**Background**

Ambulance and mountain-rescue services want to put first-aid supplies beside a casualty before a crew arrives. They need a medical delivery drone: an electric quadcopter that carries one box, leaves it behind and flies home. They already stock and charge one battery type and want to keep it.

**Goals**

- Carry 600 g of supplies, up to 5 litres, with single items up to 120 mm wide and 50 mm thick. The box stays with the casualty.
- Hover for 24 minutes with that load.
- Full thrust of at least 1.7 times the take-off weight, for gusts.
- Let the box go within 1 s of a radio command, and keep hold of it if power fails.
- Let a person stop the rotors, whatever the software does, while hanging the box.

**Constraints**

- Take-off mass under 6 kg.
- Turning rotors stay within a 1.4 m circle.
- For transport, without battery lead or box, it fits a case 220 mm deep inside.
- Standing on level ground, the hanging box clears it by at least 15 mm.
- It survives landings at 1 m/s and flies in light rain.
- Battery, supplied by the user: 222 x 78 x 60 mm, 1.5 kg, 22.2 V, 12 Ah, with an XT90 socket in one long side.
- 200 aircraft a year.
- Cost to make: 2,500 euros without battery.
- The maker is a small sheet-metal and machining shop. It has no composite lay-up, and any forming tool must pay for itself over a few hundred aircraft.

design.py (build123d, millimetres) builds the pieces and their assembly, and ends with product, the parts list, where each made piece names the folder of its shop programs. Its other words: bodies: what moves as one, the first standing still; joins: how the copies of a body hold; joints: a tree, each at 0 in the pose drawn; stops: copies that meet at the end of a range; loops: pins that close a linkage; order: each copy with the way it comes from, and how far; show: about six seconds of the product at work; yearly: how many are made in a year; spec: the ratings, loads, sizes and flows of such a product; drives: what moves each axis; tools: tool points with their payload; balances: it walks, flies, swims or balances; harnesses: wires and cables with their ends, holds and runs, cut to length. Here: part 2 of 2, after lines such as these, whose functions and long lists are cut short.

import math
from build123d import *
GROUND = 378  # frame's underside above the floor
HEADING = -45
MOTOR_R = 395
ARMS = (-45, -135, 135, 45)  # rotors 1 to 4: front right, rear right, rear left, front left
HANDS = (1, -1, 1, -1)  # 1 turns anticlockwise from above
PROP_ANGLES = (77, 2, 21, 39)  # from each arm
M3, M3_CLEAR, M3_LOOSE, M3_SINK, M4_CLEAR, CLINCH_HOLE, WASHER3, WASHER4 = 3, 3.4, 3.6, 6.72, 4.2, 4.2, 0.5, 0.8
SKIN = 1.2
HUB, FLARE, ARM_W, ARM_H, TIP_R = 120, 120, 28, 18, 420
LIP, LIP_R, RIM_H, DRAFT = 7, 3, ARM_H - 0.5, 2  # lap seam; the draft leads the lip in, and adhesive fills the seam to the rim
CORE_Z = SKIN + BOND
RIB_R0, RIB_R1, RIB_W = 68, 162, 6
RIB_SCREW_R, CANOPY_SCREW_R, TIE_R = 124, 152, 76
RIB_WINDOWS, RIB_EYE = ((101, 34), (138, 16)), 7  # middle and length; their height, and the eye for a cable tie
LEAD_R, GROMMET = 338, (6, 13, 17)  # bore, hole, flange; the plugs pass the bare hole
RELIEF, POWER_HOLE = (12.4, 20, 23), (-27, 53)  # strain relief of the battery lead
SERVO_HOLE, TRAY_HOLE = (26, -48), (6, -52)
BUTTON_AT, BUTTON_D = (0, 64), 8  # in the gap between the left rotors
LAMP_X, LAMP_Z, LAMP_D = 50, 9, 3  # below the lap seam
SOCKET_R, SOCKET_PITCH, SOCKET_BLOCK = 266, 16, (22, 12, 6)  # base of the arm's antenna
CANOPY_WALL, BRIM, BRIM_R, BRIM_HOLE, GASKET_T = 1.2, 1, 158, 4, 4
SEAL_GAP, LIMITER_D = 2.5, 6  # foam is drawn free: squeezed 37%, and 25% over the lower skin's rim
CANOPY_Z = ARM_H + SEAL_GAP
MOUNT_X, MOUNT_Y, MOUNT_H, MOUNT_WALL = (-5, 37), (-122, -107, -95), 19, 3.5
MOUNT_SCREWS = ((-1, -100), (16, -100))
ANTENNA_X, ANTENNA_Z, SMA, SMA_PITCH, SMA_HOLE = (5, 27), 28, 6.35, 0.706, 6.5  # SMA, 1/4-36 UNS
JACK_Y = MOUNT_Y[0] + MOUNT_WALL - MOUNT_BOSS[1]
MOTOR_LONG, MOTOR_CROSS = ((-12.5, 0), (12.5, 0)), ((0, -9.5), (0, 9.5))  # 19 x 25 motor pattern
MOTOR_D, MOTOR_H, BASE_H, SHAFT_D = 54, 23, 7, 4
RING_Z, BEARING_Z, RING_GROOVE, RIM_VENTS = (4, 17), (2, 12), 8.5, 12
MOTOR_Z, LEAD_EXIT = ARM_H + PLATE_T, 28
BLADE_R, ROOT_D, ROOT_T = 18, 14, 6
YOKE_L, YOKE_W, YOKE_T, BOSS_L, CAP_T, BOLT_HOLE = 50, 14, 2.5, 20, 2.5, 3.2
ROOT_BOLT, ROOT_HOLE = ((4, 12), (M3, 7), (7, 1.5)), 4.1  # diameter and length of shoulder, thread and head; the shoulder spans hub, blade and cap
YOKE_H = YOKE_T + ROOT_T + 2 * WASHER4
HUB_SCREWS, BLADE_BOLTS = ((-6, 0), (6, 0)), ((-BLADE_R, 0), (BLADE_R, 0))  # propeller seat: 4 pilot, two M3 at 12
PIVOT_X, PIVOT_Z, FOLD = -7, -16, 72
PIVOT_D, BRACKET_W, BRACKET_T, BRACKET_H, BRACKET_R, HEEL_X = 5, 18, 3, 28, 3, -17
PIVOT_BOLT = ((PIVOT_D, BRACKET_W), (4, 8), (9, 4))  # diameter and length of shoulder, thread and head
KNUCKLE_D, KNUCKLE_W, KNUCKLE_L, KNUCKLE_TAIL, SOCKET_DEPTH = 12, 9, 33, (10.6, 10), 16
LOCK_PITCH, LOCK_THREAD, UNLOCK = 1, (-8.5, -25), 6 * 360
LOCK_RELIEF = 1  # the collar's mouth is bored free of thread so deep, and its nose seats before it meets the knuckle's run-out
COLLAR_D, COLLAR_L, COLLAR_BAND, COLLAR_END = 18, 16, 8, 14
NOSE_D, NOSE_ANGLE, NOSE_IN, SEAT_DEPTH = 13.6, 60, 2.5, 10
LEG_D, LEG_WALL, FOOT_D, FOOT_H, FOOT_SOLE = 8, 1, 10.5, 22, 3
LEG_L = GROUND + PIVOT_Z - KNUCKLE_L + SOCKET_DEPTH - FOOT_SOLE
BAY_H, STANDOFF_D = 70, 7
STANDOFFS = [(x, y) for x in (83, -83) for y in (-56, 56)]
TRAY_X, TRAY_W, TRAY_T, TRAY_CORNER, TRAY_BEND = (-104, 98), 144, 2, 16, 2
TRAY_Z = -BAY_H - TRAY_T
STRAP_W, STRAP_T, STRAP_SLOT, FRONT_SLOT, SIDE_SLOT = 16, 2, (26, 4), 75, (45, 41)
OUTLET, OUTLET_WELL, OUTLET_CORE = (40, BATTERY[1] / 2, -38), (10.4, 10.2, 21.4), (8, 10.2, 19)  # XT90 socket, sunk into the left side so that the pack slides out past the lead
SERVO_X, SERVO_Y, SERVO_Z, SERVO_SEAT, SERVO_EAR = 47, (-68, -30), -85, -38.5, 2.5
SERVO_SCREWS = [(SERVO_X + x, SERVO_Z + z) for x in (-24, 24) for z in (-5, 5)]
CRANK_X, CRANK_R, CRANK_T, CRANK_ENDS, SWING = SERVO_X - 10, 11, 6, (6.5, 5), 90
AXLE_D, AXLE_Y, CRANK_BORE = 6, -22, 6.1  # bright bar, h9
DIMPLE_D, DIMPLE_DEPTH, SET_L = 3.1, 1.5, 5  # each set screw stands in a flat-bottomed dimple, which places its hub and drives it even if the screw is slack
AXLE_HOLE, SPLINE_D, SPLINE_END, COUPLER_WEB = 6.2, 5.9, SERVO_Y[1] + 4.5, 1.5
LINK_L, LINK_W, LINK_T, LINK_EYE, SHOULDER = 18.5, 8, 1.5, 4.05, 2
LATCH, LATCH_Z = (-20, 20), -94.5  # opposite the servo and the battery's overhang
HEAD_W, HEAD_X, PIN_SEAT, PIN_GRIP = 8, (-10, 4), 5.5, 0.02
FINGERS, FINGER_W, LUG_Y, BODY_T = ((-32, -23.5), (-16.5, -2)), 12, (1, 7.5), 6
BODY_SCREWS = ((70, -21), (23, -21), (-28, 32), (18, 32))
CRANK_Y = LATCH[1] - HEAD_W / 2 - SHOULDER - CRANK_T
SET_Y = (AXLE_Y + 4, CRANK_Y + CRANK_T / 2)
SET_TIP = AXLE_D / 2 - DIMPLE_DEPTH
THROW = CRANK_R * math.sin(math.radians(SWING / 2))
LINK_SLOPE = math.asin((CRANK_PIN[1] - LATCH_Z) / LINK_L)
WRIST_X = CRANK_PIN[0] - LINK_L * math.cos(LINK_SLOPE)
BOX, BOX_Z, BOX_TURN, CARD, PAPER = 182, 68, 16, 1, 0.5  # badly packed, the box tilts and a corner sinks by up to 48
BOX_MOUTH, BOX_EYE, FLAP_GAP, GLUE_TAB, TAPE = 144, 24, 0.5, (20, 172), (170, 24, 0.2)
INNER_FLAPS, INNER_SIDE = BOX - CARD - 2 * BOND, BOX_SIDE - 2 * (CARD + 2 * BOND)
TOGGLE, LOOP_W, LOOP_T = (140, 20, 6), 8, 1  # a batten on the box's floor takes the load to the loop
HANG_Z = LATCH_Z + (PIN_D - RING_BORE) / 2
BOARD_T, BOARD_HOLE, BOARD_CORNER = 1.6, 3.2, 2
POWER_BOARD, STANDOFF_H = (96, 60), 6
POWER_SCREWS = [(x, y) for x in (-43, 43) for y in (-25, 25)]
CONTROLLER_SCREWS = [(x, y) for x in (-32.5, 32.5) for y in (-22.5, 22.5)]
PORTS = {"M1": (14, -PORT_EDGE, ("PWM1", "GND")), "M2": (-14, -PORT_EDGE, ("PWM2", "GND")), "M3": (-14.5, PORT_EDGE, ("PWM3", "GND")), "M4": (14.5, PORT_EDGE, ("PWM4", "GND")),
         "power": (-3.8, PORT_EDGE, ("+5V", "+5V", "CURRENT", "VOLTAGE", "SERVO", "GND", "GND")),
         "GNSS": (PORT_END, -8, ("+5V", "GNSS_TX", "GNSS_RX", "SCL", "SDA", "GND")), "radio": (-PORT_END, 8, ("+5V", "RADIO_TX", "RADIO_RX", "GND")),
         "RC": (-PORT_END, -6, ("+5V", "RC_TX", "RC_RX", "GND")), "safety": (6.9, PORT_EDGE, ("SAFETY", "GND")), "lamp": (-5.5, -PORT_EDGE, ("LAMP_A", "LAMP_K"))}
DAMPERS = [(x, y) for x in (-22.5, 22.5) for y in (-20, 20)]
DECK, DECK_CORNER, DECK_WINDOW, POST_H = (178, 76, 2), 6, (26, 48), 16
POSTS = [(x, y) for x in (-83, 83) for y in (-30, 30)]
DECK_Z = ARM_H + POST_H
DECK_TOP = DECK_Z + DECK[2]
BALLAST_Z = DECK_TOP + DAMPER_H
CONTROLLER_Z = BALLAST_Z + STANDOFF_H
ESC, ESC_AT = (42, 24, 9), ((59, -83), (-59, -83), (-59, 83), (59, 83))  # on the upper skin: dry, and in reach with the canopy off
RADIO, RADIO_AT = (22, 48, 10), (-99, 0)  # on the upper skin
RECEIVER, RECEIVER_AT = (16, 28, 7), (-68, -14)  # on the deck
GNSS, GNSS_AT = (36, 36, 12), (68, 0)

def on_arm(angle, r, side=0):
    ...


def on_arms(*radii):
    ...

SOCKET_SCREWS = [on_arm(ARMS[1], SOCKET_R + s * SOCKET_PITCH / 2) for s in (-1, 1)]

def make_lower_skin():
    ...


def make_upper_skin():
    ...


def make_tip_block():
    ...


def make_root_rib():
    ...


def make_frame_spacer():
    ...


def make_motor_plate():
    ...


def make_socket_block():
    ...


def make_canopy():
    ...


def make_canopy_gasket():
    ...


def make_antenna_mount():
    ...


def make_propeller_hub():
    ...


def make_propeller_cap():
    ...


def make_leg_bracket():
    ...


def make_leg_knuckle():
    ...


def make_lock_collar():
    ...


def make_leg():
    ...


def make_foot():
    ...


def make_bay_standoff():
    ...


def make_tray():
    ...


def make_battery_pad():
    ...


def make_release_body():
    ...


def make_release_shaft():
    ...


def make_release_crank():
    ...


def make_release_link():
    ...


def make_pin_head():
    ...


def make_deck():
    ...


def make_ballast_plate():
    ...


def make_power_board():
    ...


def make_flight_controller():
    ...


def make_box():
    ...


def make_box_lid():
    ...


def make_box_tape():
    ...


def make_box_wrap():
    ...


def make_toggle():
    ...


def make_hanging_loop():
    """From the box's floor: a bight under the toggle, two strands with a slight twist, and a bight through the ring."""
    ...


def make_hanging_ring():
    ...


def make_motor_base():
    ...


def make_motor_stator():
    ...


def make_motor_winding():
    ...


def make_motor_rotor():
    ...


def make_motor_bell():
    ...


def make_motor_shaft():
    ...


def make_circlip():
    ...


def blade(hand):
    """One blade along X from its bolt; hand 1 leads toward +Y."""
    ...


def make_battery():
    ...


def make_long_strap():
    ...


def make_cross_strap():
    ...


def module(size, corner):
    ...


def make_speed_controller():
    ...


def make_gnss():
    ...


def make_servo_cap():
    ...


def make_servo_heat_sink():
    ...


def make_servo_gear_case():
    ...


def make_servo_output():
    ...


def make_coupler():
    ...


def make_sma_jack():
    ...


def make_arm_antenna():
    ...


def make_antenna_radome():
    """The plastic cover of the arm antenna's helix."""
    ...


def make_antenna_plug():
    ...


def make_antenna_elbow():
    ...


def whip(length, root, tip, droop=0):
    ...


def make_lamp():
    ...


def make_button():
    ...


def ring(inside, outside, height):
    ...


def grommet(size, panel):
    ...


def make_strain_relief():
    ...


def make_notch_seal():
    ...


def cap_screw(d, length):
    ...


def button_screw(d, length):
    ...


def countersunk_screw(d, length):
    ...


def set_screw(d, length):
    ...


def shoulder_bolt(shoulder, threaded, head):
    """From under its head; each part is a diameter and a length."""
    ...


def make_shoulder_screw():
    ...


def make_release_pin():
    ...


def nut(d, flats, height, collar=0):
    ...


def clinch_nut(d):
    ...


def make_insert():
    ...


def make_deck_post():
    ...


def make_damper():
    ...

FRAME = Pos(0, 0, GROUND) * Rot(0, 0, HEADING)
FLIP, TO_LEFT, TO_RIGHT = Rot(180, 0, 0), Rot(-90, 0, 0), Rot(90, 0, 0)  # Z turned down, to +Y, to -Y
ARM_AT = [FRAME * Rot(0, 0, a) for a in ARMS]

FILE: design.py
TIPS = [arm * Pos(MOTOR_R, 0, 0) for arm in ARM_AT]
MOTORS = [tip * Pos(0, 0, MOTOR_Z) for tip in TIPS]
ROTORS = [motor * Rot(0, 0, a) for motor, a in zip(MOTORS, PROP_ANGLES)]
PROPS = [rotor * Pos(0, 0, MOTOR_H) for rotor in ROTORS]
ROOTS = [(prop * Rot(0, 0, a) * Pos(BLADE_R, 0, 0), hand) for prop, hand in zip(PROPS, HANDS) for a in (0, 180)]
LEGS = [tip * Pos(PIVOT_X, 0, 0) for tip in TIPS]
PIVOTS = [leg * Pos(0, 0, PIVOT_Z) * (TO_LEFT if a < 0 else TO_RIGHT) for leg, a in zip(LEGS, ARMS)]  # Z toward the bolt's head
LOCKS = [leg * Pos(0, 0, NOSE_IN - BRACKET_H) for leg in LEGS]
SERVO = FRAME * Pos(SERVO_X, 0, SERVO_Z) * TO_LEFT
AXLE = FRAME * Pos(CRANK_X, 0, SERVO_Z) * TO_LEFT * Rot(0, 0, SWING / 2)  # X toward the dimples, Y toward the crank pin
WRIST = FRAME * Pos(WRIST_X, LATCH[1], LATCH_Z)
SOCKET = ARM_AT[1] * Pos(SOCKET_R, 0, 0)
JACKS = [FRAME * Pos(x, JACK_Y, ANTENNA_Z) * TO_RIGHT for x in ANTENNA_X]
ELBOW = JACKS[0] * Pos(0, 0, 6) * Rot(0, 0, 10)
CARTON = FRAME * Pos(*LATCH, BOX_Z - GROUND) * Rot(0, 0, BOX_TURN - HEADING)


def at(x, y, z):
    return FRAME * Pos(x, y, z)


def each(piece, places):
    return [place * piece for place in places]


if __name__ == "__main__":
    washer, washer4, clinch, foot, short_screw = ring(3.2, 7, WASHER3), ring(4.3, 9, WASHER4), clinch_nut(M3), make_foot(), button_screw(3, 6)
    assembly = Compound(children=[
        FRAME * make_lower_skin(),  # Lower skin-1
        FRAME * make_upper_skin(),  # Upper skin-1
        *each(make_tip_block(), [tip * Pos(0, 0, CORE_Z) for tip in TIPS]),  # Tip block
        *each(make_root_rib(), [arm * Pos(0, 0, CORE_Z) for arm in ARM_AT]),  # Root rib
        *each(make_frame_spacer(), [at(*p, CORE_Z) for p in STANDOFFS]),  # Frame spacer
        *each(short_screw, [at(*p, 0) * FLIP for p in on_arms(RIB_SCREW_R)]),  # Rib screw
        *each(clinch, [at(*p, ARM_H - SKIN) * FLIP for p in (*POSTS, *MOUNT_SCREWS)]),  # Skin nut
        *each(grommet(GROMMET, SKIN), [at(*p, ARM_H - SKIN) for p in on_arms(LEAD_R)] + [at(*SERVO_HOLE, 0)]),  # Grommet
        at(*POWER_HOLE, 0) * make_strain_relief(),  # Strain relief-1
        *each(make_motor_plate(), [tip * Pos(0, 0, ARM_H) for tip in TIPS]),  # Motor plate
        *each(countersunk_screw(3, 8), [tip * Pos(*p, ARM_H) * FLIP for tip in TIPS for p in MOTOR_CROSS]),  # Plate screw
        *each(make_motor_base(), MOTORS),  # Motor base
        *each(make_motor_stator(), MOTORS),  # Motor stator
        *each(make_motor_winding(), MOTORS),  # Motor winding
        *each(ring(6.4, 11, 4), [motor * Pos(0, 0, z) for motor in MOTORS for z in BEARING_Z]),  # Motor bearing outer ring
        *each(ring(SHAFT_D, 6.3, 4), [motor * Pos(0, 0, z) for motor in MOTORS for z in BEARING_Z]),  # Motor bearing inner ring
        *each(make_motor_rotor(), ROTORS),  # Motor rotor
        *each(make_motor_bell(), ROTORS),  # Motor bell
        *each(make_motor_shaft(), ROTORS),  # Motor shaft
        *each(make_circlip(), [rotor * Pos(0, 0, BEARING_Z[0] - 0.6) for rotor in ROTORS]),  # Motor circlip
        *each(make_propeller_hub(), PROPS),  # Propeller hub
        *each(make_propeller_cap(), [prop * Pos(0, 0, YOKE_H) for prop in PROPS]),  # Propeller cap
        *each(blade(1), [root * Pos(0, 0, (YOKE_T + YOKE_H) / 2) for root, hand in ROOTS if hand > 0]),  # Propeller blade CCW
        *each(blade(-1), [root * Pos(0, 0, (YOKE_T + YOKE_H) / 2) for root, hand in ROOTS if hand < 0]),  # Propeller blade CW
        *each(washer4, [root * Pos(0, 0, z) for root, _ in ROOTS for z in (YOKE_T, YOKE_H - WASHER4)]),  # Root washer
        *each(shoulder_bolt(*ROOT_BOLT), [root * FLIP for root, _ in ROOTS]),  # Root bolt
        *each(nut(3, 5.5, 2.4, 4), [root * Pos(0, 0, YOKE_H + CAP_T) for root, _ in ROOTS]),  # Root nut
        *each(button_screw(3, 18), [prop * Pos(*p, YOKE_H + CAP_T) for prop in PROPS for p in HUB_SCREWS]),  # Hub screw
        *each(make_leg_bracket(), TIPS),  # Leg bracket
        *each(washer, [tip * Pos(*p, -BRACKET_T - WASHER3) for tip in TIPS for p in MOTOR_LONG]),  # Tip washer
        *each(cap_screw(3, 30), [tip * Pos(*p, -BRACKET_T - WASHER3) * FLIP for tip in TIPS for p in MOTOR_LONG]),  # Tip screw
        *each(make_leg_knuckle(), [leg * Pos(0, 0, PIVOT_Z) for leg in LEGS]),  # Leg knuckle
        *each(make_leg(), [leg * Pos(0, 0, FOOT_SOLE - GROUND) for leg in LEGS]),  # Leg
        *each(foot, [LEGS[k] * Pos(0, 0, -GROUND) for k in (0, 3)]),  # Front foot
        *each(foot, [LEGS[k] * Pos(0, 0, -GROUND) for k in (1, 2)]),  # Rear foot
        *each(washer4, [pivot * Pos(0, 0, -BRACKET_W / 2 - WASHER4) for pivot in PIVOTS]),  # Pivot washer
        *each(shoulder_bolt(*PIVOT_BOLT), [pivot * Pos(0, 0, BRACKET_W / 2) for pivot in PIVOTS]),  # Pivot bolt
        *each(nut(4, 7, 3.2, 5), [pivot * Pos(0, 0, -BRACKET_W / 2 - WASHER4) * FLIP for pivot in PIVOTS]),  # Pivot nut
        *each(make_lock_collar(), LOCKS),  # Lock collar
        *each(make_bay_standoff(), [at(*p, -BAY_H) for p in STANDOFFS]),  # Bay standoff
        *each(washer, [at(*p, z) for z in (ARM_H, TRAY_Z - WASHER3) for p in STANDOFFS]),  # Bay washer
        *each(cap_screw(3, 25), [at(*p, ARM_H + WASHER3) for p in STANDOFFS]),  # Bay screw
        *each(cap_screw(3, 8), [at(*p, TRAY_Z - WASHER3) * FLIP for p in STANDOFFS]),  # Tray screw
        at(0, 0, TRAY_Z) * make_tray(),  # Tray-1
        *each(clinch, [at(*p, -BAY_H) for p in BODY_SCREWS]),  # Tray nut
        at(*TRAY_HOLE, TRAY_Z) * grommet(GROMMET, TRAY_T),  # Tray grommet-1
        at(0, 0, -BAY_H) * make_battery_pad(),  # Battery pad-1
        FRAME * make_battery(),  # Battery-1
        FRAME * make_long_strap(),  # Long strap-1
        at(-SIDE_SLOT[0], 0, 0) * make_cross_strap(),  # Cross strap-1
        FRAME * make_release_body(),  # Release body-1
        *each(washer, [at(*p, TRAY_Z - BODY_T - WASHER3) for p in BODY_SCREWS]),  # Release washer
        *each(cap_screw(3, 10), [at(*p, TRAY_Z - BODY_T - WASHER3) * FLIP for p in BODY_SCREWS]),  # Release screw
        *each(make_insert(), [at(x, SERVO_SEAT, z) * TO_RIGHT for x, z in SERVO_SCREWS]),  # Insert
        *each(short_screw, [at(x, SERVO_SEAT - SERVO_EAR, z) * TO_RIGHT for x, z in SERVO_SCREWS]),  # Ear screw
        SERVO * make_servo_gear_case(),  # Servo gear case-1
        SERVO * make_servo_heat_sink(),  # Servo heat sink-1
        SERVO * make_servo_cap(),  # Servo cap-1
        AXLE * make_servo_output(),  # Servo output-1
        AXLE * make_coupler(),  # Coupler-1
        AXLE * Pos(0, 0, SPLINE_END + COUPLER_WEB) * short_screw,  # Spline screw-1
        AXLE * Pos(0, 0, AXLE_Y) * make_release_shaft(),  # Release shaft-1
        AXLE * Pos(0, 0, CRANK_Y) * Rot(0, 0, 90) * make_release_crank(),  # Release crank-1
        *each(set_screw(3, SET_L), [AXLE * Pos(SET_TIP + SET_L, 0, y) * Rot(0, 90, 0) for y in SET_Y]),  # Set screw
        WRIST * Pos(0, -(HEAD_W + SHOULDER + LINK_T) / 2, 0) * TO_LEFT * Rot(0, 0, -math.degrees(LINK_SLOPE)) * make_release_link(),  # Release link-1
        *each(make_shoulder_screw(), [AXLE * Pos(0, CRANK_R, CRANK_Y + CRANK_T), WRIST * Pos(0, -HEAD_W / 2, 0) * TO_RIGHT]),  # Shoulder screw
        WRIST * make_pin_head(),  # Pin head-1
        WRIST * Pos(HEAD_X[0] + PIN_SEAT, 0, 0) * Rot(0, -90, 0) * make_release_pin(),  # Release pin-1
        *each(ring(M3, CLINCH_HOLE, STANDOFF_H), [at(*p, 0) for p in POWER_SCREWS] + [at(*p, BALLAST_Z) for p in CONTROLLER_SCREWS]),  # Board standoff
        at(0, 0, STANDOFF_H) * make_power_board(),  # Power board-1
        at(0, 0, CONTROLLER_Z) * make_flight_controller(),  # Flight controller-1
        *each(short_screw, [at(*p, STANDOFF_H + BOARD_T) for p in POWER_SCREWS] + [at(*p, CONTROLLER_Z + BOARD_T) for p in CONTROLLER_SCREWS]),  # Board screw
        *each(make_speed_controller(), [at(x, y, ARM_H) * Rot(0, 0, 0 if x > 0 else 180) for x, y in ESC_AT]),  # Speed controller
        at(*RADIO_AT, ARM_H) * module(RADIO, 1.5),  # Telemetry radio-1
        at(*RECEIVER_AT, DECK_TOP) * module(RECEIVER, 1.5),  # Control receiver-1
        *each(make_deck_post(), [at(*p, ARM_H) for p in POSTS]),  # Deck post
        at(0, 0, DECK_Z) * make_deck(),  # Deck-1
        *each(short_screw, [at(*p, DECK_TOP) for p in POSTS]),  # Deck screw
        *each(make_damper(), [at(*p, DECK_TOP) for p in DAMPERS]),  # Damper
        at(0, 0, BALLAST_Z) * make_ballast_plate(),  # Ballast plate-1
        at(*GNSS_AT, DECK_TOP) * make_gnss(),  # Satellite receiver-1
        at(*BUTTON_AT, 0) * make_button(),  # Safety button-1
        at(*BUTTON_AT, SKIN) * nut(BUTTON_D, 13, 4),  # Button nut-1
        at(LAMP_X, -HUB, LAMP_Z) * TO_RIGHT * make_lamp(),  # Status lamp-1
        at(0, 0, ARM_H) * make_antenna_mount(),  # Antenna mount-1
        *each(short_screw, [at(*p, ARM_H + MOUNT_WALL) for p in MOUNT_SCREWS]),  # Mount screw
        *each(make_sma_jack(), JACKS),  # SMA jack
        *each(nut(SMA, 8, 2), [jack * Pos(0, 0, MOUNT_WALL) for jack in JACKS]),  # SMA nut
        ELBOW * make_antenna_elbow(),  # Antenna elbow-1
        ELBOW * Pos(0, -4, 18) * TO_RIGHT * whip(58, 9.5, 6.5),  # Hanging antenna-1
        JACKS[1] * Pos(0, 0, 6) * make_antenna_plug(),  # Antenna plug-1
        JACKS[1] * Pos(0, 0, 17) * whip(50, 9, 8, 10),  # Stub antenna-1
        SOCKET * make_socket_block(),  # Socket block-1
        SOCKET * Pos(0, 0, -SOCKET_BLOCK[2]) * FLIP * make_arm_antenna(),  # Arm antenna-1
        SOCKET * Pos(0, 0, -SOCKET_BLOCK[2]) * FLIP * make_antenna_radome(),  # Antenna radome-1
        *each(cap_screw(2.5, 10), [at(*p, -SOCKET_BLOCK[2] - 1.5) * FLIP for p in SOCKET_SCREWS]),  # Flange screw
        *each(clinch_nut(2.5), [at(*p, SKIN) for p in SOCKET_SCREWS]),  # Flange nut
        at(0, 0, RIM_H) * make_canopy_gasket(),  # Canopy gasket-1
        at(0, 0, ARM_H) * make_notch_seal(),  # Notch seal-1
        *each(ring(3.2, LIMITER_D, SEAL_GAP), [at(*p, ARM_H) for p in on_arms(CANOPY_SCREW_R)]),  # Canopy spacer
        at(0, 0, CANOPY_Z) * make_canopy(),  # Canopy-1
        *each(washer, [at(*p, CANOPY_Z + CANOPY_WALL) for p in on_arms(CANOPY_SCREW_R)]),  # Canopy washer
        *each(button_screw(3, 10), [at(*p, CANOPY_Z + CANOPY_WALL + WASHER3) for p in on_arms(CANOPY_SCREW_R)]),  # Canopy screw
        CARTON * make_box(),  # Box-1
        CARTON * make_box_wrap(),  # Box wrap-1
        CARTON * Pos(0, 0, INNER_FLAPS) * make_box_lid(),  # Box lid-1
        *each(make_box_tape(), [CARTON * Pos(0, side * BOX_MOUTH / 2, BOX) for side in (-1, 1)]),  # Box tape
        CARTON * Pos(0, 0, CARD) * make_toggle(),  # Toggle-1
        CARTON * Pos(0, 0, CARD) * make_hanging_loop(),  # Hanging loop-1
        at(*LATCH, HANG_Z) * make_hanging_ring(),  # Hanging ring-1
    ])


# ---- Product
def point(x, y, z, place=FRAME):
    return [round(v, 3) for v in (place * Pos(x, y, z)).position]


def way(x, y, z, place=FRAME):
    return [round(v, 6) for v in (place * Pos(x, y, z)).position - place.position]


def copies(name, last, first=1):
    return [f"{name}-{k}" for k in range(first, last + 1)]


def share(name, n, count):
    """The copies that belong to arm n."""
    return copies(name, n * count, (n - 1) * count + 1)


def made(folder, material, finish):
    return {"folder": folder, "material": material, "finish": finish}


def bought(name, material, finish, grams, *threads):
    return {"bought": name, "material": material, "finish": finish, "grams": grams, **({"threads": list(threads)} if threads else {})}


def thread(start, end, d=M3, pitch=0.5, male=False):
    return {"male": male, "d": d, "pitch": pitch, "from": list(start), "to": list(end)}


def bolt_thread(bolt, pitch):
    (_, shoulder), (d, length), _ = bolt
    return thread((0, 0, -shoulder), (0, 0, -shoulder - length), d, pitch, True)


def put(names, source=(0, 0, 1), travel=40):
    return {"put": [names] if isinstance(names, str) else names, "from": list(source), "travel": travel}


FOUR = (1, 2, 3, 4)
DROP = 298  # the box is then below the feet
BELOW, LEFT, RIGHT, AHEAD = (0, 0, -1), way(0, 1, 0), way(0, -1, 0), way(1, 0, 0)
FEET = ("Front foot-1", "Rear foot-1", "Rear foot-2", "Front foot-2")
BLADES = [share("Propeller blade CCW" if hand > 0 else "Propeller blade CW", k // 2 + 1, 2) for k, hand in enumerate(HANDS)]
ALU, HARD_ALU, SHEET_ALU, STEEL = "aluminium 6061-T6", "aluminium 7075-T6", "aluminium 5052-H32", "stainless steel 304"
BLACK, ANODISED, FRAME_PAINT = "#1b1d22 anodised", "#262a33 anodised", "#35322f paint"
MOTOR = "brushless outrunner motor 4608, 250 rpm/V, 0.2 ohm, 22.2 V 400 W, sensorless, with two 694ZZ bearings"
SERVO_UNIT = "standard servo 40 x 20, 5 V 1 A, 0.5 N m, metal gears 250:1, potentiometer"
STUB, HANGING = "stub antenna 2.4 GHz, SMA", "right-angle stub antenna 900 MHz, SMA"
HELIX = "helical button antenna 2.4 GHz in a radome, on a two-hole base, with U.FL pigtail"
SLING = "sewn webbing loop 8 x 1, 430 round, with a welded steel ring 16 x 3"
SMA_NUT = thread((0, 0, 0), (0, 0, 5), SMA, SMA_PITCH)

PIECES = {
    "Lower skin": made("lower_skin", SHEET_ALU, FRAME_PAINT),  # yields at 190 MPa; a landing at 1 m/s brings 140
    "Upper skin": made("upper_skin", SHEET_ALU, FRAME_PAINT),
    "Tip block": made("tip_block", ALU, "aluminium"),
    "Root rib": made("root_rib", ALU, "aluminium"),
    "Frame spacer": made("frame_spacer", ALU, "aluminium"),
    "Motor plate": made("motor_plate", ALU, ANODISED),
    "Propeller hub": made("propeller_hub", ALU, ANODISED),
    "Propeller cap": made("propeller_cap", ALU, ANODISED),
    "Leg bracket": made("leg_bracket", ALU, ANODISED),
    "Leg knuckle": {**made("leg_knuckle", HARD_ALU, ANODISED), "threads": [thread((0, 0, LOCK_THREAD[0]), (0, 0, LOCK_THREAD[1]), KNUCKLE_D, LOCK_PITCH, True)]},
    "Lock collar": {**made("lock_collar", ALU, ANODISED), "threads": [thread((0, 0, -LOCK_RELIEF), (0, 0, -COLLAR_L), KNUCKLE_D, LOCK_PITCH)]},
    "Front foot": made("foot", "rubber EPDM", "#d8202a plastic"),
    "Rear foot": made("foot", "rubber EPDM", "black rubber"),
    "Bay standoff": made("bay_standoff", ALU, "aluminium"),
    "Tray": made("tray", SHEET_ALU, ANODISED),
    "Battery pad": made("battery_pad", "foam", "black rubber"),
    "Release body": made("release_body", "PA12", "#2c2e33 plastic"),
    "Release shaft": made("release_shaft", "stainless steel 303", "stainless steel"),
    "Release crank": made("release_crank", ALU, "aluminium"),
    "Release link": made("release_link", "phosphor bronze", "bronze"),
    "Pin head": made("pin_head", "stainless steel 303", "stainless steel"),
    "Deck": made("deck", "phenolic laminate", "black plastic"),
    "Ballast plate": made("ballast_plate", "brass C260", "brass"),
    "Power board": made("power_board", "FR4", "green plastic"),
    "Flight controller": made("flight_controller", "FR4", "green plastic"),
    "Antenna mount": made("antenna_mount", "PA12", "#c8501a plastic"),
    "Socket block": made("socket_block", "PA12", "black plastic"),
    "Canopy": made("canopy", "ASA", "#2b3038 plastic"),
    "Canopy gasket": made("canopy_gasket", "foam", "black rubber"),
    "Box": made("box", "card", "#a9794d plastic"),
    "Box wrap": made("box_wrap", "card", "white plastic"),
    "Box lid": made("box_lid", "card", "#a9794d plastic"),
    "Toggle": made("toggle", "beech", "beech"),
    "Box tape": bought("gummed paper packing tape 24 wide", "card", "#b9915a plastic", 0.7),
    "Hanging loop": bought(SLING, "fabric", "#b9a583 plastic", 3),
    "Hanging ring": bought(SLING, STEEL, "stainless steel", 3.3),
    "Leg": bought(f"pultruded carbon tube 8 x 6, sold cut to {LEG_L}", "carbon fibre", "#20242c plastic", 12),
    "Motor base": bought(MOTOR, ALU, BLACK, 18, *[thread((*p, 0), (*p, BASE_H)) for p in MOTOR_LONG + MOTOR_CROSS]),
    "Motor stator": bought(MOTOR, "electrical steel M270-35A", "blackened steel", 44),
    "Motor winding": bought(MOTOR, "copper", "copper", 28),
    "Motor bearing outer ring": bought(MOTOR, "bearing steel 100Cr6", "steel", 1.3),
    "Motor bearing inner ring": bought(MOTOR, "bearing steel 100Cr6", "steel", 0.5),
    "Motor rotor": bought(MOTOR, "mild steel S235", "#4a4f57 paint", 37),
    "Motor bell": bought(MOTOR, ALU, BLACK, 14, *[thread((*p, MOTOR_H), (*p, RING_Z[1])) for p in HUB_SCREWS]),
    "Motor shaft": bought(MOTOR, "stainless steel 420", "steel", 3),
    "Motor circlip": bought(MOTOR, "spring steel", "blackened steel", 0.1),
    "Propeller blade CCW": bought("carbon propeller blade 18 x 6.1 inch, anticlockwise", "carbon fibre", "#17191e plastic", 15),
    "Propeller blade CW": bought("carbon propeller blade 18 x 6.1 inch, clockwise", "carbon fibre", "#17191e plastic", 15),
    "Battery": bought("lithium battery pack 6S 22.2 V 12 Ah, hard case, with protection board, fuse, thermistor and XT90 socket", "ABS", "#151a24 plastic", 1500),
    "Long strap": bought("hook-and-loop strap 16 x 700", "fabric", "#3d3b3a plastic", 9),
    "Cross strap": bought("hook-and-loop strap 16 x 400", "fabric", "black plastic", 5),
    "Servo gear case": bought(SERVO_UNIT, "PA6-GF30", "black plastic", 24),
    "Servo heat sink": bought(SERVO_UNIT, ALU, "#1446c8 paint", 22),
    "Servo cap": bought(SERVO_UNIT, "PA6-GF30", "black plastic", 9),
    "Servo output": bought(SERVO_UNIT, STEEL, "steel", 3, thread((0, 0, SPLINE_END), (0, 0, SPLINE_END - 6))),
    "Coupler": bought("shaft coupler, 25-tooth spline to 6 mm", ALU, "aluminium", 3, thread((6, 0, SET_Y[0]), (AXLE_D / 2 - 0.5, 0, SET_Y[0]))),
    "Shoulder screw": bought("shoulder screw 4 x 2, M3 x 5, thread lock", STEEL, "stainless steel", 1.2, thread((0, 0, 0), (0, 0, -5), male=True)),
    "Speed controller": bought("brushless speed controller 40 A, 6S 25.2 V, PWM input, MR30 outlet", ALU, BLACK, 26),
    "Telemetry radio": bought("telemetry radio module 900 MHz 5 V 0.5 W, U.FL antenna port", "FR4", "steel", 15),
    "Control receiver": bought("control receiver 2.4 GHz 5 V 0.3 W, two U.FL antenna ports", "ABS", "black plastic", 5),
    "Satellite receiver": bought("GNSS receiver with compass and patch antenna, 5 V 0.3 W", "FR4", "#c9b79c plastic", 22),
    "Safety button": bought("sealed latching push button M8, 24 V 0.1 A", "PA6", "red plastic", 3, thread((0, 0, 0), (0, 0, 10), BUTTON_D, 0.75, True)),
    "Status lamp": bought("panel LED lamp 3 mm, amber, 2 V 10 mA, with leads", "PC", "#e8c55a plastic", 1),
    "SMA jack": bought("SMA bulkhead jack with U.FL pigtail", "brass C360", "gold", 3, thread((0, 0, 0), (0, 0, 11), SMA, SMA_PITCH, True)),
    "SMA nut": bought("SMA panel nut 1/4-36", "brass C360", "gold", 0.4, thread((0, 0, 0), (0, 0, 2), SMA, SMA_PITCH)),
    "Antenna plug": bought(STUB, "brass C360", "gold", 3, SMA_NUT),
    "Stub antenna": bought(STUB, "ABS", "black plastic", 4),
    "Antenna elbow": bought(HANGING, "brass C360", "gold", 6, SMA_NUT),
    "Hanging antenna": bought(HANGING, "ABS", "black plastic", 4),
    "Arm antenna": bought(HELIX, STEEL, "stainless steel", 3),
    "Antenna radome": bought(HELIX, "ASA", "#7a5a32 plastic", 1),
    "Grommet": bought("split grommet 6 x 13 for 1.2 mm", "rubber EPDM", "black rubber", 0.5),
    "Tray grommet": bought("split grommet 6 x 13 for 2 mm", "rubber EPDM", "black rubber", 0.5),
    "Strain relief": bought("snap-in strain relief bushing for a cable of 13, hole 20", "PA6", "black plastic", 2),
    "Notch seal": bought("self-adhesive EPDM foam tape 10 x 4", "foam", "black rubber", 0.3),
    "Canopy spacer": bought("round spacer 6 x 3.2 x 2.5", ALU, "aluminium", 0.1),

    "Pivot bolt": bought("shoulder screw 5 x 18, M4 x 8, A2-70", STEEL, "stainless steel", 5.2, bolt_thread(PIVOT_BOLT, 0.7)),
    "Root bolt": bought("low-head shoulder screw 4 x 12, M3 x 7, A2-70", STEEL, "stainless steel", 1.9, bolt_thread(ROOT_BOLT, 0.5)),  # a blade pulls with 380 N at full speed
    "Damper": bought("hollow push-in damper ball 15 x 9, 30 Shore A", "silicone", "#3a6fc4 plastic", 0.7),
    "Deck post": bought("hexagon standoff M3 x 16, male-female", ALU, "aluminium", 1.1, thread((0, 0, 0), (0, 0, -5), male=True), thread((0, 0, POST_H), (0, 0, POST_H - 7))),
    **{name: {"bought": f"{size} with locking patch", "finish": "stainless steel"} for size, names in {
        "ISO7380 M3x6": ("Rib screw", "Ear screw", "Spline screw", "Board screw", "Deck screw", "Mount screw"),
        "ISO7380 M3x10": ("Canopy screw",), "ISO7380 M3x18": ("Hub screw",), "ISO10642 M3x8": ("Plate screw",),
        "ISO4762 M3x8": ("Tray screw",), "ISO4762 M3x10": ("Release screw",), "ISO4762 M3x25": ("Bay screw",), "ISO4762 M3x30": ("Tip screw",),
        "ISO4762 M2.5x10": ("Flange screw",), "ISO4026 M3x5": ("Set screw",)}.items() for name in names},
    **{name: {"bought": size, "finish": "stainless steel"} for size, names in {
        "ISO10511 M3": ("Root nut",), "ISO10511 M4": ("Pivot nut",), "ISO4035 M8x0.75": ("Button nut",), "ISO2338 3x35": ("Release pin",),
        "ISO7089 M3": ("Tip washer", "Bay washer", "Release washer", "Canopy washer"), "ISO7089 M4": ("Pivot washer",),
        "CLINCH M3": ("Skin nut", "Tray nut"), "CLINCH M2.5": ("Flange nut",), "STANDOFF M3x6": ("Board standoff",)}.items() for name in names},
    "Root washer": {"bought": "NYLON M4"},
    "Insert": {"bought": "INSERT M3x4"},
}

BODIES = {
    "frame": ["Lower skin-1"],
    # The blades fold on their bolts for transport and are held out by their spin; here they are fast to the rotor
    **{f"rotor {n}": [f"{name}-{n}" for name in ("Motor rotor", "Motor bell", "Motor shaft", "Motor circlip", "Propeller hub", "Propeller cap")] + BLADES[n - 1]
       + [c for name in ("Motor bearing inner ring", "Root bolt", "Root nut", "Hub screw") for c in share(name, n, 2)] + share("Root washer", n, 4) for n in FOUR},
    **{f"leg {n}": [f"Leg knuckle-{n}", f"Leg-{n}", FEET[n - 1]] for n in FOUR},
    **{f"lock {n}": [f"Lock collar-{n}"] for n in FOUR},
    "crank": ["Servo output-1", "Coupler-1", "Spline screw-1", "Release shaft-1", "Release crank-1", "Set screw-1", "Set screw-2", "Shoulder screw-1"],
    "link": ["Release link-1"],
    "pin": ["Release pin-1", "Pin head-1", "Shoulder screw-2"],
    "box": ["Box-1", "Box wrap-1", "Box lid-1", *copies("Box tape", 2), "Toggle-1", "Hanging loop-1", "Hanging ring-1"],
}

JOINS = [
    ["Upper skin-1", "Lower skin-1", "glue"],
    *[[c, skin, "glue"] for name in ("Tip block", "Root rib", "Frame spacer") for c in copies(name, 4) for skin in ("Lower skin-1", "Upper skin-1")],
    *[[c, "Lower skin-1", "press"] for c in copies("Board standoff", 4) + copies("Flange nut", 2)],
    *[[c, "Ballast plate-1", "press"] for c in copies("Board standoff", 8, 5)],
    *[[c, plate, "snap"] for c in copies("Damper", 4) for plate in ("Deck-1", "Ballast plate-1")],
    *[[c, "Upper skin-1", "press"] for c in copies("Skin nut", 6)],
    *[[c, "Tray-1", "press"] for c in copies("Tray nut", 4)],
    *[[c, "Release body-1", "press"] for c in copies("Insert", 4)],  # knurled and set with heat
    *[[c, "Upper skin-1", "snap"] for c in copies("Grommet", 4)],
    ["Grommet-5", "Lower skin-1", "snap"], ["Strain relief-1", "Lower skin-1", "snap"], ["Tray grommet-1", "Tray-1", "snap"],
    # Speed controllers stick on thermal tape, radios and satellite receiver on foam tape, and all peel off
    *[[c, "Upper skin-1", "glue"] for c in copies("Speed controller", 4) + ["Telemetry radio-1"]],
    ["Control receiver-1", "Deck-1", "glue"], ["Status lamp-1", "Lower skin-1", "glue"],
    ["Satellite receiver-1", "Deck-1", "glue"], ["Canopy gasket-1", "Upper skin-1", "glue"], ["Battery pad-1", "Tray-1", "glue"],
    ["Notch seal-1", "Antenna mount-1", "glue"],
    *[[band, held, "tie"] for band in ("Long strap-1", "Cross strap-1") for held in ("Battery-1", "Tray-1")],  # hook and loop, drawn as closed bands
    *[[f"Leg-{n}", f"Leg knuckle-{n}", "glue"] for n in FOUR],
    *[[FEET[n - 1], f"Leg-{n}", "press"] for n in FOUR],
    ["Coupler-1", "Servo output-1", "press"],  # a push-on spline whose teeth aren't drawn, kept by its centre screw
    ["Release pin-1", "Pin head-1", "press"],
    # The box's corner tabs are also glued to its walls, and its outer flaps to its inner ones
    ["Box wrap-1", "Box-1", "glue"], ["Toggle-1", "Box-1", "glue"], ["Hanging loop-1", "Toggle-1", "glue"],
    *[[c, card, "glue"] for c in copies("Box tape", 2) for card in ("Box-1", "Box lid-1")],
]

JOINTS = [
    *[{"name": f"rotor {n}", "type": "hinge", "on": "frame", "moves": f"rotor {n}", "at": point(0, 0, BASE_H, MOTORS[n - 1]), "axis": [0, 0, 1]} for n in FOUR],
    *[{"name": f"leg {n} fold", "type": "hinge", "on": "frame", "moves": f"leg {n}", "at": point(0, 0, 0, PIVOTS[n - 1]), "axis": way(0, 1, 0, LEGS[n - 1]),
       "range": [0, FOLD], "lifted": True, "after": {"release servo": SWING, "box drop": DROP, f"leg {n} lock": UNLOCK},
       "holds_by": [f"Lock collar-{n}", f"Leg bracket-{n}"]} for n in FOUR],
    *[{"name": f"leg {n} lock", "type": "screw", "on": f"leg {n}", "moves": f"lock {n}", "at": point(0, 0, -COLLAR_L / 2, LOCKS[n - 1]), "axis": BELOW,
       "pitch": LOCK_PITCH, "range": [0, 3 * UNLOCK], "comes_out": True} for n in FOUR],
    {"name": "release servo", "type": "hinge", "on": "frame", "moves": "crank", "at": point(0, 0, 0, AXLE), "axis": RIGHT, "range": [0, SWING]},
    {"name": "release link", "type": "hinge", "on": "crank", "moves": "link", "at": point(0, CRANK_R, CRANK_Y + CRANK_T + 1, AXLE), "axis": RIGHT},
    {"name": "release pin", "type": "slide", "on": "frame", "moves": "pin", "at": point(sum(FINGERS[1]) / 2, LATCH[1], LATCH_Z), "axis": AHEAD, "range": [0, 2 * THROW]},
    # The box swings on its loop and falls freely once the pin is drawn
    {"name": "box drop", "type": "slide", "on": "frame", "moves": "box", "at": point(*LATCH, LATCH_Z), "axis": BELOW, "range": [0, DROP],
     "comes_out": True, "lifted": True, "holds_by": ["Release pin-1", "Hanging ring-1"], "after": {"release servo": SWING}},
]


def motor_steps(n):
    unit = [f"Motor {part}-{n}" for part in ("base", "stator", "winding", "rotor", "bell", "shaft", "circlip")]
    unit += share("Motor bearing outer ring", n, 2) + share("Motor bearing inner ring", n, 2)
    return [{"group": f"motor {n}", "steps": [{"put": unit}, put(f"Motor plate-{n}", BELOW), put(share("Plate screw", n, 2), BELOW)]}, put(f"@motor {n}")]


def leg_steps(n):
    head, tail = way(0, 0, 1, PIVOTS[n - 1]), way(0, 0, -1, PIVOTS[n - 1])
    return [{"group": f"leg {n}", "steps": [{"put": [f"Leg knuckle-{n}"]}, put(f"Lock collar-{n}", BELOW), put(f"Leg-{n}", BELOW), put(FEET[n - 1], BELOW)]},
            put(f"@leg {n}", BELOW), put(f"Pivot bolt-{n}", head), put(f"Pivot washer-{n}", tail), put(f"Pivot nut-{n}", tail)]


def propeller_steps(n):
    washers = share("Root washer", n, 4)
    return [{"group": f"propeller {n}", "steps": [{"put": [f"Propeller hub-{n}"]}, put(share("Root bolt", n, 2), BELOW), put(washers[::2]), put(BLADES[n - 1]),
                                                  put(washers[1::2]), put(f"Propeller cap-{n}"), put(share("Root nut", n, 2))]},
            put(f"@propeller {n}"), put(share("Hub screw", n, 2))]


ORDER = [
    {"put": ["Lower skin-1"]}, put(copies("Board standoff", 4), BELOW), put(copies("Flange nut", 2)),
    put(copies("Tip block", 4) + copies("Root rib", 4) + copies("Frame spacer", 4)), put(copies("Rib screw", 4), BELOW),
    put("Socket block-1", BELOW), put(["Arm antenna-1", "Antenna radome-1"], BELOW), put(copies("Flange screw", 2), BELOW),
    {"group": "upper skin", "steps": [{"put": ["Upper skin-1"]}, put(copies("Skin nut", 6), BELOW)]}, put("@upper skin"),
    put("Status lamp-1", RIGHT), put(copies("Bay standoff", 4), BELOW), put(copies("Bay washer", 4)), put(copies("Bay screw", 4)),
    *[step for n in FOUR for step in motor_steps(n)],
    put(copies("Leg bracket", 4), BELOW), put(copies("Tip washer", 8), BELOW), put(copies("Tip screw", 8), BELOW, 60),
    put(copies("Speed controller", 4)), put(copies("Grommet", 4)), put("Safety button-1", BELOW), put("Button nut-1"), put("Power board-1"), put(copies("Board screw", 4)),
    put("Strain relief-1", BELOW), put("Telemetry radio-1"),
    {"group": "antenna mount", "steps": [{"put": ["Antenna mount-1"]}, put(copies("SMA jack", 2), LEFT), put(copies("SMA nut", 2), RIGHT)]},
    put("@antenna mount"), put(copies("Mount screw", 2)),
    {"group": "pin", "steps": [{"put": ["Pin head-1"]}, put("Release pin-1", way(-1, 0, 0))]},
    {"group": "release", "steps": [
        {"put": ["Release body-1"]}, put(copies("Insert", 4), RIGHT), put("@pin", AHEAD),
        put(["Servo gear case-1", "Servo heat sink-1", "Servo cap-1", "Servo output-1"], RIGHT), put(copies("Ear screw", 4), RIGHT),
        {"put": ["Coupler-1"], "path": [way(0, 6, 0), [0, 0, -30]]}, put("Spline screw-1", LEFT), put("Release shaft-1", LEFT), put("Release crank-1", LEFT),
        put(copies("Set screw", 2), way(1, 0, 0, AXLE), 5), put("Release link-1", BELOW), put("Shoulder screw-1", LEFT), put("Shoulder screw-2", RIGHT, 10)]},
    {"group": "tray", "steps": [{"put": ["Tray-1"]}, put(copies("Tray nut", 4)), put("Battery pad-1"), put("@release", BELOW),
                                put(copies("Release washer", 4), BELOW), put(copies("Release screw", 4), BELOW)]},
    put("@tray", BELOW, 80), put(copies("Bay washer", 8, 5), BELOW), put(copies("Tray screw", 4), BELOW),
    put(["Grommet-5", "Tray grommet-1"]), put(copies("Deck post", 4)),
    {"group": "ballast", "steps": [{"put": ["Ballast plate-1"]}, put(copies("Board standoff", 8, 5), BELOW)]},
    {"group": "deck", "steps": [{"put": ["Deck-1"]}, put(copies("Damper", 4) + ["Satellite receiver-1", "Control receiver-1"]), put("@ballast"),
                                put("Flight controller-1"), put(copies("Board screw", 8, 5))]},
    put("@deck"), put(copies("Deck screw", 4)),
    *[step for n in FOUR for step in leg_steps(n)],
    put("Canopy gasket-1"), put(["Notch seal-1"] + copies("Canopy spacer", 4)), put("Canopy-1", travel=60), put(copies("Canopy washer", 4)), put(copies("Canopy screw", 4)),
    put(["Antenna elbow-1", "Hanging antenna-1"], RIGHT), put(["Antenna plug-1", "Stub antenna-1"], RIGHT),
    *[step for n in FOUR for step in propeller_steps(n)],
    # The straps are threaded through the tray while open, before the pack slides in; drawn as closed bands, they follow it
    put("Battery-1", AHEAD, 240), {"put": ["Long strap-1"], "in_place": "threaded"}, {"put": ["Cross strap-1"], "in_place": "threaded"},
    {"group": "hanger", "steps": [{"put": ["Hanging loop-1", "Hanging ring-1"]}, {"put": ["Toggle-1"], "path": [[0, 0, TOGGLE[2] / 2], way(TOGGLE[0], 0, 0, CARTON)]}]},
    # The supplies go in through the mouth before the lid is taped on. The wrap is folded round the box, and the servo runs the pin through the ring
    {"group": "box", "steps": [{"put": ["Box-1"]}, put("Box wrap-1", travel=200), put("@hanger", travel=200), put("Box lid-1", travel=60), put(copies("Box tape", 2))]},
    put("@box", BELOW),
]

# Rails: 22.2 V, 21 A in hover, from the battery by XT90 (45 A lasting, 90 A peak) and AWG8 silicone (68 A) to the power board;
#        at full throttle 60 A, and 68 A on a fresh pack.
#        5 V 0.7 A from the power board (5.3 V through an isolating diode) to the flight controller, which feeds radios, GNSS and lamp; a second 5 V 1 A for the servo.
# Rotor motors: 0.038 N m/A. At full throttle the propeller holds them at 4700 rpm, 0.55 N m and 15 A (18.8 V induced, 3.4 V lost in 0.23 ohm);
#        hover takes 7.5 A. One 40 A speed controller each: XT30 and AWG16 silicone (21 A) in; MR30 and AWG18 silicone (16 A) out,
#        12 A rms a phase at full throttle; PWM from ports M1 to M4; the sense of turning is set in each speed controller.
# Release servo: PWM from the flight controller by way of the power board. No brakes or encoders.
# Safety button: it latches, and enables the gate that all four throttle signals pass. Open, it stops the rotors whatever the program does,
#        and leaves avionics and servo live for hanging the box. The XT90 cuts the supply.
LENGTHS = {"Phases": (16, 17, 272, 95), "Phases 2": (16.5, 19, 272, 95), "Motor supply": (60,), "Throttle": (90,), "Battery lead": (130, 77), "Servo lead": (120, 125),
           "Radio pigtail": (70, 80, 50), "Receiver pigtail": (110, 40), "Arm pigtail": (70, 80, 150), "Controller supply": (80,), "Radio lead": (80,),
           "Receiver lead": (45,), "GNSS lead": (65,), "Button lead": (70,), "Lamp lead": (140,)}
ABOVE = (0, 0, 1)


def end(copy, kind, place, out, row=None, **more):
    return {"on": copy, "by": kind, "at": point(*place), "out": way(*out), **({"row": way(*row)} if row else {}), **more}


def port(name):
    return {"board": "Flight controller-1", "ref": f"J{list(PORTS).index(name) + 1}", "keyed": "label on the lead, legend on the board", "after": "Deck screw-1"}


def taped(copy, place, along):
    return {"by": "tape", "on": copy, "at": point(*place), "along": way(*along)}


def harness(name, after, first, last, stations, wires=(), cover=None, cable=None, pins=None):
    """One run from plug to plug; stations are points on its way, or holds; pins: by net, where the first plug's order differs from the last's."""
    holds, via, lengths = {}, ["a"], iter(LENGTHS.get(name) or LENGTHS[name.rstrip(" 1234")])
    via.append(next(lengths))
    for station in stations:
        if isinstance(station, dict):
            holds[f"h{len(holds) + 1}"] = station
            via += [f"h{len(holds)}", next(lengths)]
        else:
            via.append(point(*station))
    via.append("b")
    marks = [k for k, item in enumerate(via) if isinstance(item, str)]
    covers = cover if isinstance(cover, tuple) else [cover] * len(marks)
    return {"name": name, "after": after, "ends": {"a": first, "b": last}, "holds": holds,
            "runs": [{"via": via[i:j + 1], **({"cover": c} if c else {})} for i, j, c in zip(marks, marks[1:], covers)],
            "wires": [[net, f"a.{pins[net] if pins else k}", f"b.{k}", *rest] for k, (net, *rest) in enumerate(wires, 1)],
            "cables": [{**cable, "from": "a", "to": "b"}] if cable else []}


def signals(name, amps=0.1):
    colours = iter(("white", "yellow", "green", "blue"))
    return [(net, "AWG28 red", amps) if net == "+5V" else (net, "AWG28 black", amps) if net == "GND" else (net, f"AWG28 {next(colours)}", 0.01) for net in PORTS[name][2]]


def rotor_harnesses(n):
    esc, (x, y) = f"Speed controller-{n}", ESC_AT[n - 1]
    u, v = math.copysign(1, x), math.copysign(1, y)
    inner, outlet, z = x - u * ESC[0] / 2, x + u * ESC[0] / 4, ARM_H + ESC[2] / 2

    def arm(r, side, height):
        along, across = on_arm(45, r, side)
        return u * along, v * across, height

    sleeve = {"at": point(*arm(LEAD_R + 13, 0, 26.5 if n == 2 else 25)), "along": way(*arm(-1, 0, 0.1))}
    potted = {"by": "glue", "on": f"Grommet-{n}", "at": point(*arm(LEAD_R - 0.5, 0, ARM_H - SKIN / 2)), "along": way(*arm(-1, 0, -3))}  # silicone fills the grommet and keeps the rain out
    tie = {"tie": f"Root rib-{n}", "at": point(*arm(TIE_R, -RIB_W, ARM_H / 2 + RIB_EYE / 2 + 1)), "along": way(*arm(-1, 0, 0))}
    return [
        harness(f"Phases {n}", esc, end(f"Motor base-{n}", "lead", arm(MOTOR_R - LEAD_EXIT, 0, MOTOR_Z + 1.75), arm(-1, 0, 0), arm(0, 1, 0), pitch=2.4),
                end(esc, "MR30", (outlet, y, ARM_H + ESC[2]), ABOVE, (1, 0, 0)),
                [sleeve, {**potted, "after": f"Grommet-{n}"}, arm(LEAD_R - 14, 0, 5), arm(SOCKET_R, -7, 7), arm(175, -7, 7), tie, arm(61, -4, 23), arm(68, 4, 39), arm(94, 4, 52)],
                [(phase, "AWG18 silicone black", 12) for phase in "UVW"], ("red shrink" if n == 2 else "shrink", None, "braid", "braid")),
        harness(f"Motor supply {n}", "Board screw-1", end(esc, "lead", (inner, y - 3 * v, z), (-u, 0, 0), (0, 1, 0), pitch=3),
                {"board": "Power board-1", "ref": f"J{n + 1}", "keyed": "all four outlets are alike"}, [(22 * u, 76 * v, 28), (12 * u, 60 * v, 23)],
                [("GND", "AWG16 silicone black", 15), ("VMOT", "AWG16 silicone red", 15)], "braid"),  # it arches over the hatch's edge
        harness(f"Throttle {n}", "Board screw-1", end(esc, "lead", (inner, y + 8 * v, z), (-u, 0, 0), (0, 1, 0), pitch=1), port(f"M{n}"),
                [(24 * u, 89 * v, 27), (16 * u, 70 * v, 45), (14 * u, 46 * v, 54)], signals(f"M{n}", 0.01), "twisted")]


COAX = {"kind": "coax", "d": 1.13}
RADIO_TOP, RECEIVER_TOP = ARM_H + RADIO[2], DECK_TOP + RECEIVER[2]
RECEIVER_PORTS = [end("Control receiver-1", "U.FL", (RECEIVER_AT[0] + 4, RECEIVER_AT[1] - y, RECEIVER_TOP), ABOVE, exit=AHEAD, after="Deck screw-1",
                      keyed="either port takes either antenna") for y in (2, 10)]
HARNESSES = [
    *[h for n in FOUR for h in rotor_harnesses(n)],
    harness("Battery lead", "Board screw-1", end("Battery-1", "XT90", OUTLET, (0, 1, 0), ABOVE, fitted_in_place=True, after="Cross strap-1"),
            {"board": "Power board-1", "ref": "J1", "out": ABOVE},
            [(28, 82, -41), (0, 82, -44), (-22, 60, -30), {"by": "Strain relief-1", "at": point(*POWER_HOLE, SKIN / 2), "along": ABOVE}, (-28, 46, 23), (-30, 26, 29)],
            [("VBAT", "AWG8 silicone red", 45), ("GND", "AWG8 silicone black", 45)], pins={"GND": 1, "VBAT": 2}),  # XT90, like XT30: pin 1 is minus
    harness("Servo lead", "Tray screw-1", end("Servo cap-1", "lead", (SERVO_X + 20, SERVO_Y[0] + 7, SERVO_Z), (1, 0, 0), ABOVE, pitch=1.3),
            {"board": "Power board-1", "ref": "J7"},
            [(75, -67, SERVO_Z), (64, -76, SERVO_Z), (34, -75, SERVO_Z), (13, -61, -86), (*TRAY_HOLE, TRAY_Z), {"at": point(*TRAY_HOLE, -60), "along": ABOVE},
             (*SERVO_HOLE, -8), (*SERVO_HOLE, 12), (26, -37, 29)],
            [("SERVO", "AWG24 white", 0.01), ("+5V_SERVO", "AWG24 red", 1), ("GND", "AWG24 black", 1)], (None, "sleeve")),
    harness("Radio pigtail", "Mount screw-1", end("SMA jack-1", "lead", (ANTENNA_X[0], JACK_Y + 8, ANTENNA_Z), (0, 1, 0)),
            end("Telemetry radio-1", "U.FL", (RADIO_AT[0], -18, RADIO_TOP), ABOVE, exit=RIGHT),
            [(-4, -97, 27), taped("Upper skin-1", (-50, -102, ARM_H + 0.7), (-1, 0, 0)), (-88, -95, 19), taped("Upper skin-1", (RADIO_AT[0], -62, ARM_H + 0.7), (0, 1, 0))], cable=COAX),
    harness("Receiver pigtail", "Mount screw-1", end("SMA jack-2", "lead", (ANTENNA_X[1], JACK_Y + 8, ANTENNA_Z), (0, 1, 0)), RECEIVER_PORTS[0],
            [(18, -96, 29), (0, -76, 30), (-18, -50, 36), {**taped("Deck-1", (-34, -33, DECK_TOP + 0.7), (-1, 1, 0)), "after": "Deck screw-1"}], cable=COAX),
    harness("Arm pigtail", "Flange screw-1", end("Arm antenna-1", "lead", (*on_arm(ARMS[1], SOCKET_R), 4 - SOCKET_BLOCK[2]), ABOVE), RECEIVER_PORTS[1],
            [(*on_arm(ARMS[1], SOCKET_R - 10, 3), 11), *[taped("Lower skin-1", (*on_arm(ARMS[1], r, side), SKIN + 0.7), (1, 1, 0)) for r, side in ((210, 5), (135, 11))],
             (-42, -63, 8), (-34, -54, 24), (-42, -38, 41)], cable=COAX),
    harness("Controller supply", "Board screw-1", {"board": "Power board-1", "ref": "J6"}, port("power"), [(26, 36, 27), (16, 46, 36), (-2, 46, 50)], signals("power", 0.35), "braid"),
    harness("Radio lead", "Deck screw-1", end("Telemetry radio-1", "JST GH 4", (RADIO_AT[0], 12, RADIO_TOP), ABOVE, (0, 1, 0)), port("radio"),
            [(-94, 14, 48), (-65, 16, 56)], signals("radio"), "twisted"),
    harness("Receiver lead", "Deck screw-1", end("Control receiver-1", "JST GH 4", (RECEIVER_AT[0] - 3, -6, RECEIVER_TOP), ABOVE, (0, 1, 0)), port("RC"),
            [(-62, -6, 60)], signals("RC"), "twisted"),
    harness("GNSS lead", "Deck screw-1", end("Satellite receiver-1", "JST GH 6", (GNSS_AT[0], -GNSS[1] / 2, DECK_TOP + 4), (0, -1, 0), (1, 0, 0)), port("GNSS"),
            [(66, -34, 48), (58, -16, 56)], signals("GNSS"), "twisted"),
    harness("Button lead", "Button nut-1", end("Safety button-1", "solder", (*BUTTON_AT, 12), ABOVE, (1, 0, 0), pitch=3), port("safety"),
            [(2, 63, 38), (7, 48, 54)], signals("safety", 0.01), "twisted"),
    harness("Lamp lead", "Status lamp-1", end("Status lamp-1", "lead", (LAMP_X, 9 - HUB, LAMP_Z), (0, 1, 0), (1, 0, 0), pitch=1.5), {**port("lamp"), "fitted_in_place": True},
            [(47, -90, 9), (32, -62, 11), (22, -56, 34), (0, -50, 52)], signals("lamp"), "twisted"),
]

product = {
    "name": "Medical delivery quadcopter drone",
    "yearly": 200,
    "pieces": PIECES,
    "bodies": BODIES,
    "joins": JOINS,
    "joints": JOINTS,
    "stops": [{"joint": f"leg {n} fold", "at": end, "between": [f"Leg knuckle-{n}", f"Leg bracket-{n}"]} for n in FOUR for end in (0, FOLD)],
    "loops": [{"between": ["link", "pin"], "at": point(0, -HEAD_W / 2 - 1, 0, WRIST), "axis": RIGHT}],
    "drives": [*[{"joint": f"rotor {n}", "by": [f"Motor stator-{n}", f"Motor rotor-{n}"], "rated": 0.55, "peak": 0.7, "speed": 4700 * 6} for n in FOUR],
               {"joint": "release servo", "by": ["Servo gear case-1", "Servo output-1"], "rated": 0.3, "peak": 0.5, "speed": 400}],
    "tools": [{"on": "Release body-1", "at": point(FINGERS[1][0], LATCH[1], LATCH_Z), "payload_kg": 0.6}],
    "balances": True,
    "order": ORDER,
    "harnesses": HARNESSES,
    "show": [{"move": {**{f"rotor {n}": hand * 360 * turns for n, hand in zip(FOUR, HANDS)}, **more}, "seconds": seconds, "steady": True}
             for turns, seconds, more in ((5, 2.5, {}), (7, 1, {"release servo": SWING}), (11, 2, {"box drop": DROP}), (13, 1, {"release servo": 0}))],
    "spec": {"grams": 4400, "volts": 22.2, "watts": 480, "run_hours": 0.4, "use": "outdoor", "rpm": 3300,
             "work": [{"drive": "release servo", "by": "motor", "out": "release pin", "travel": 15.5, "newtons": 15, "rated": 300}],
             "loads": [{"on": f"Motor plate-{n}", "newtons": 24.5, "way": [0, 0, 1]} for n in FOUR] + [{"on": "Release pin-1", "newtons": 30, "way": BELOW, "at": point(*LATCH, LATCH_Z)}]},
}
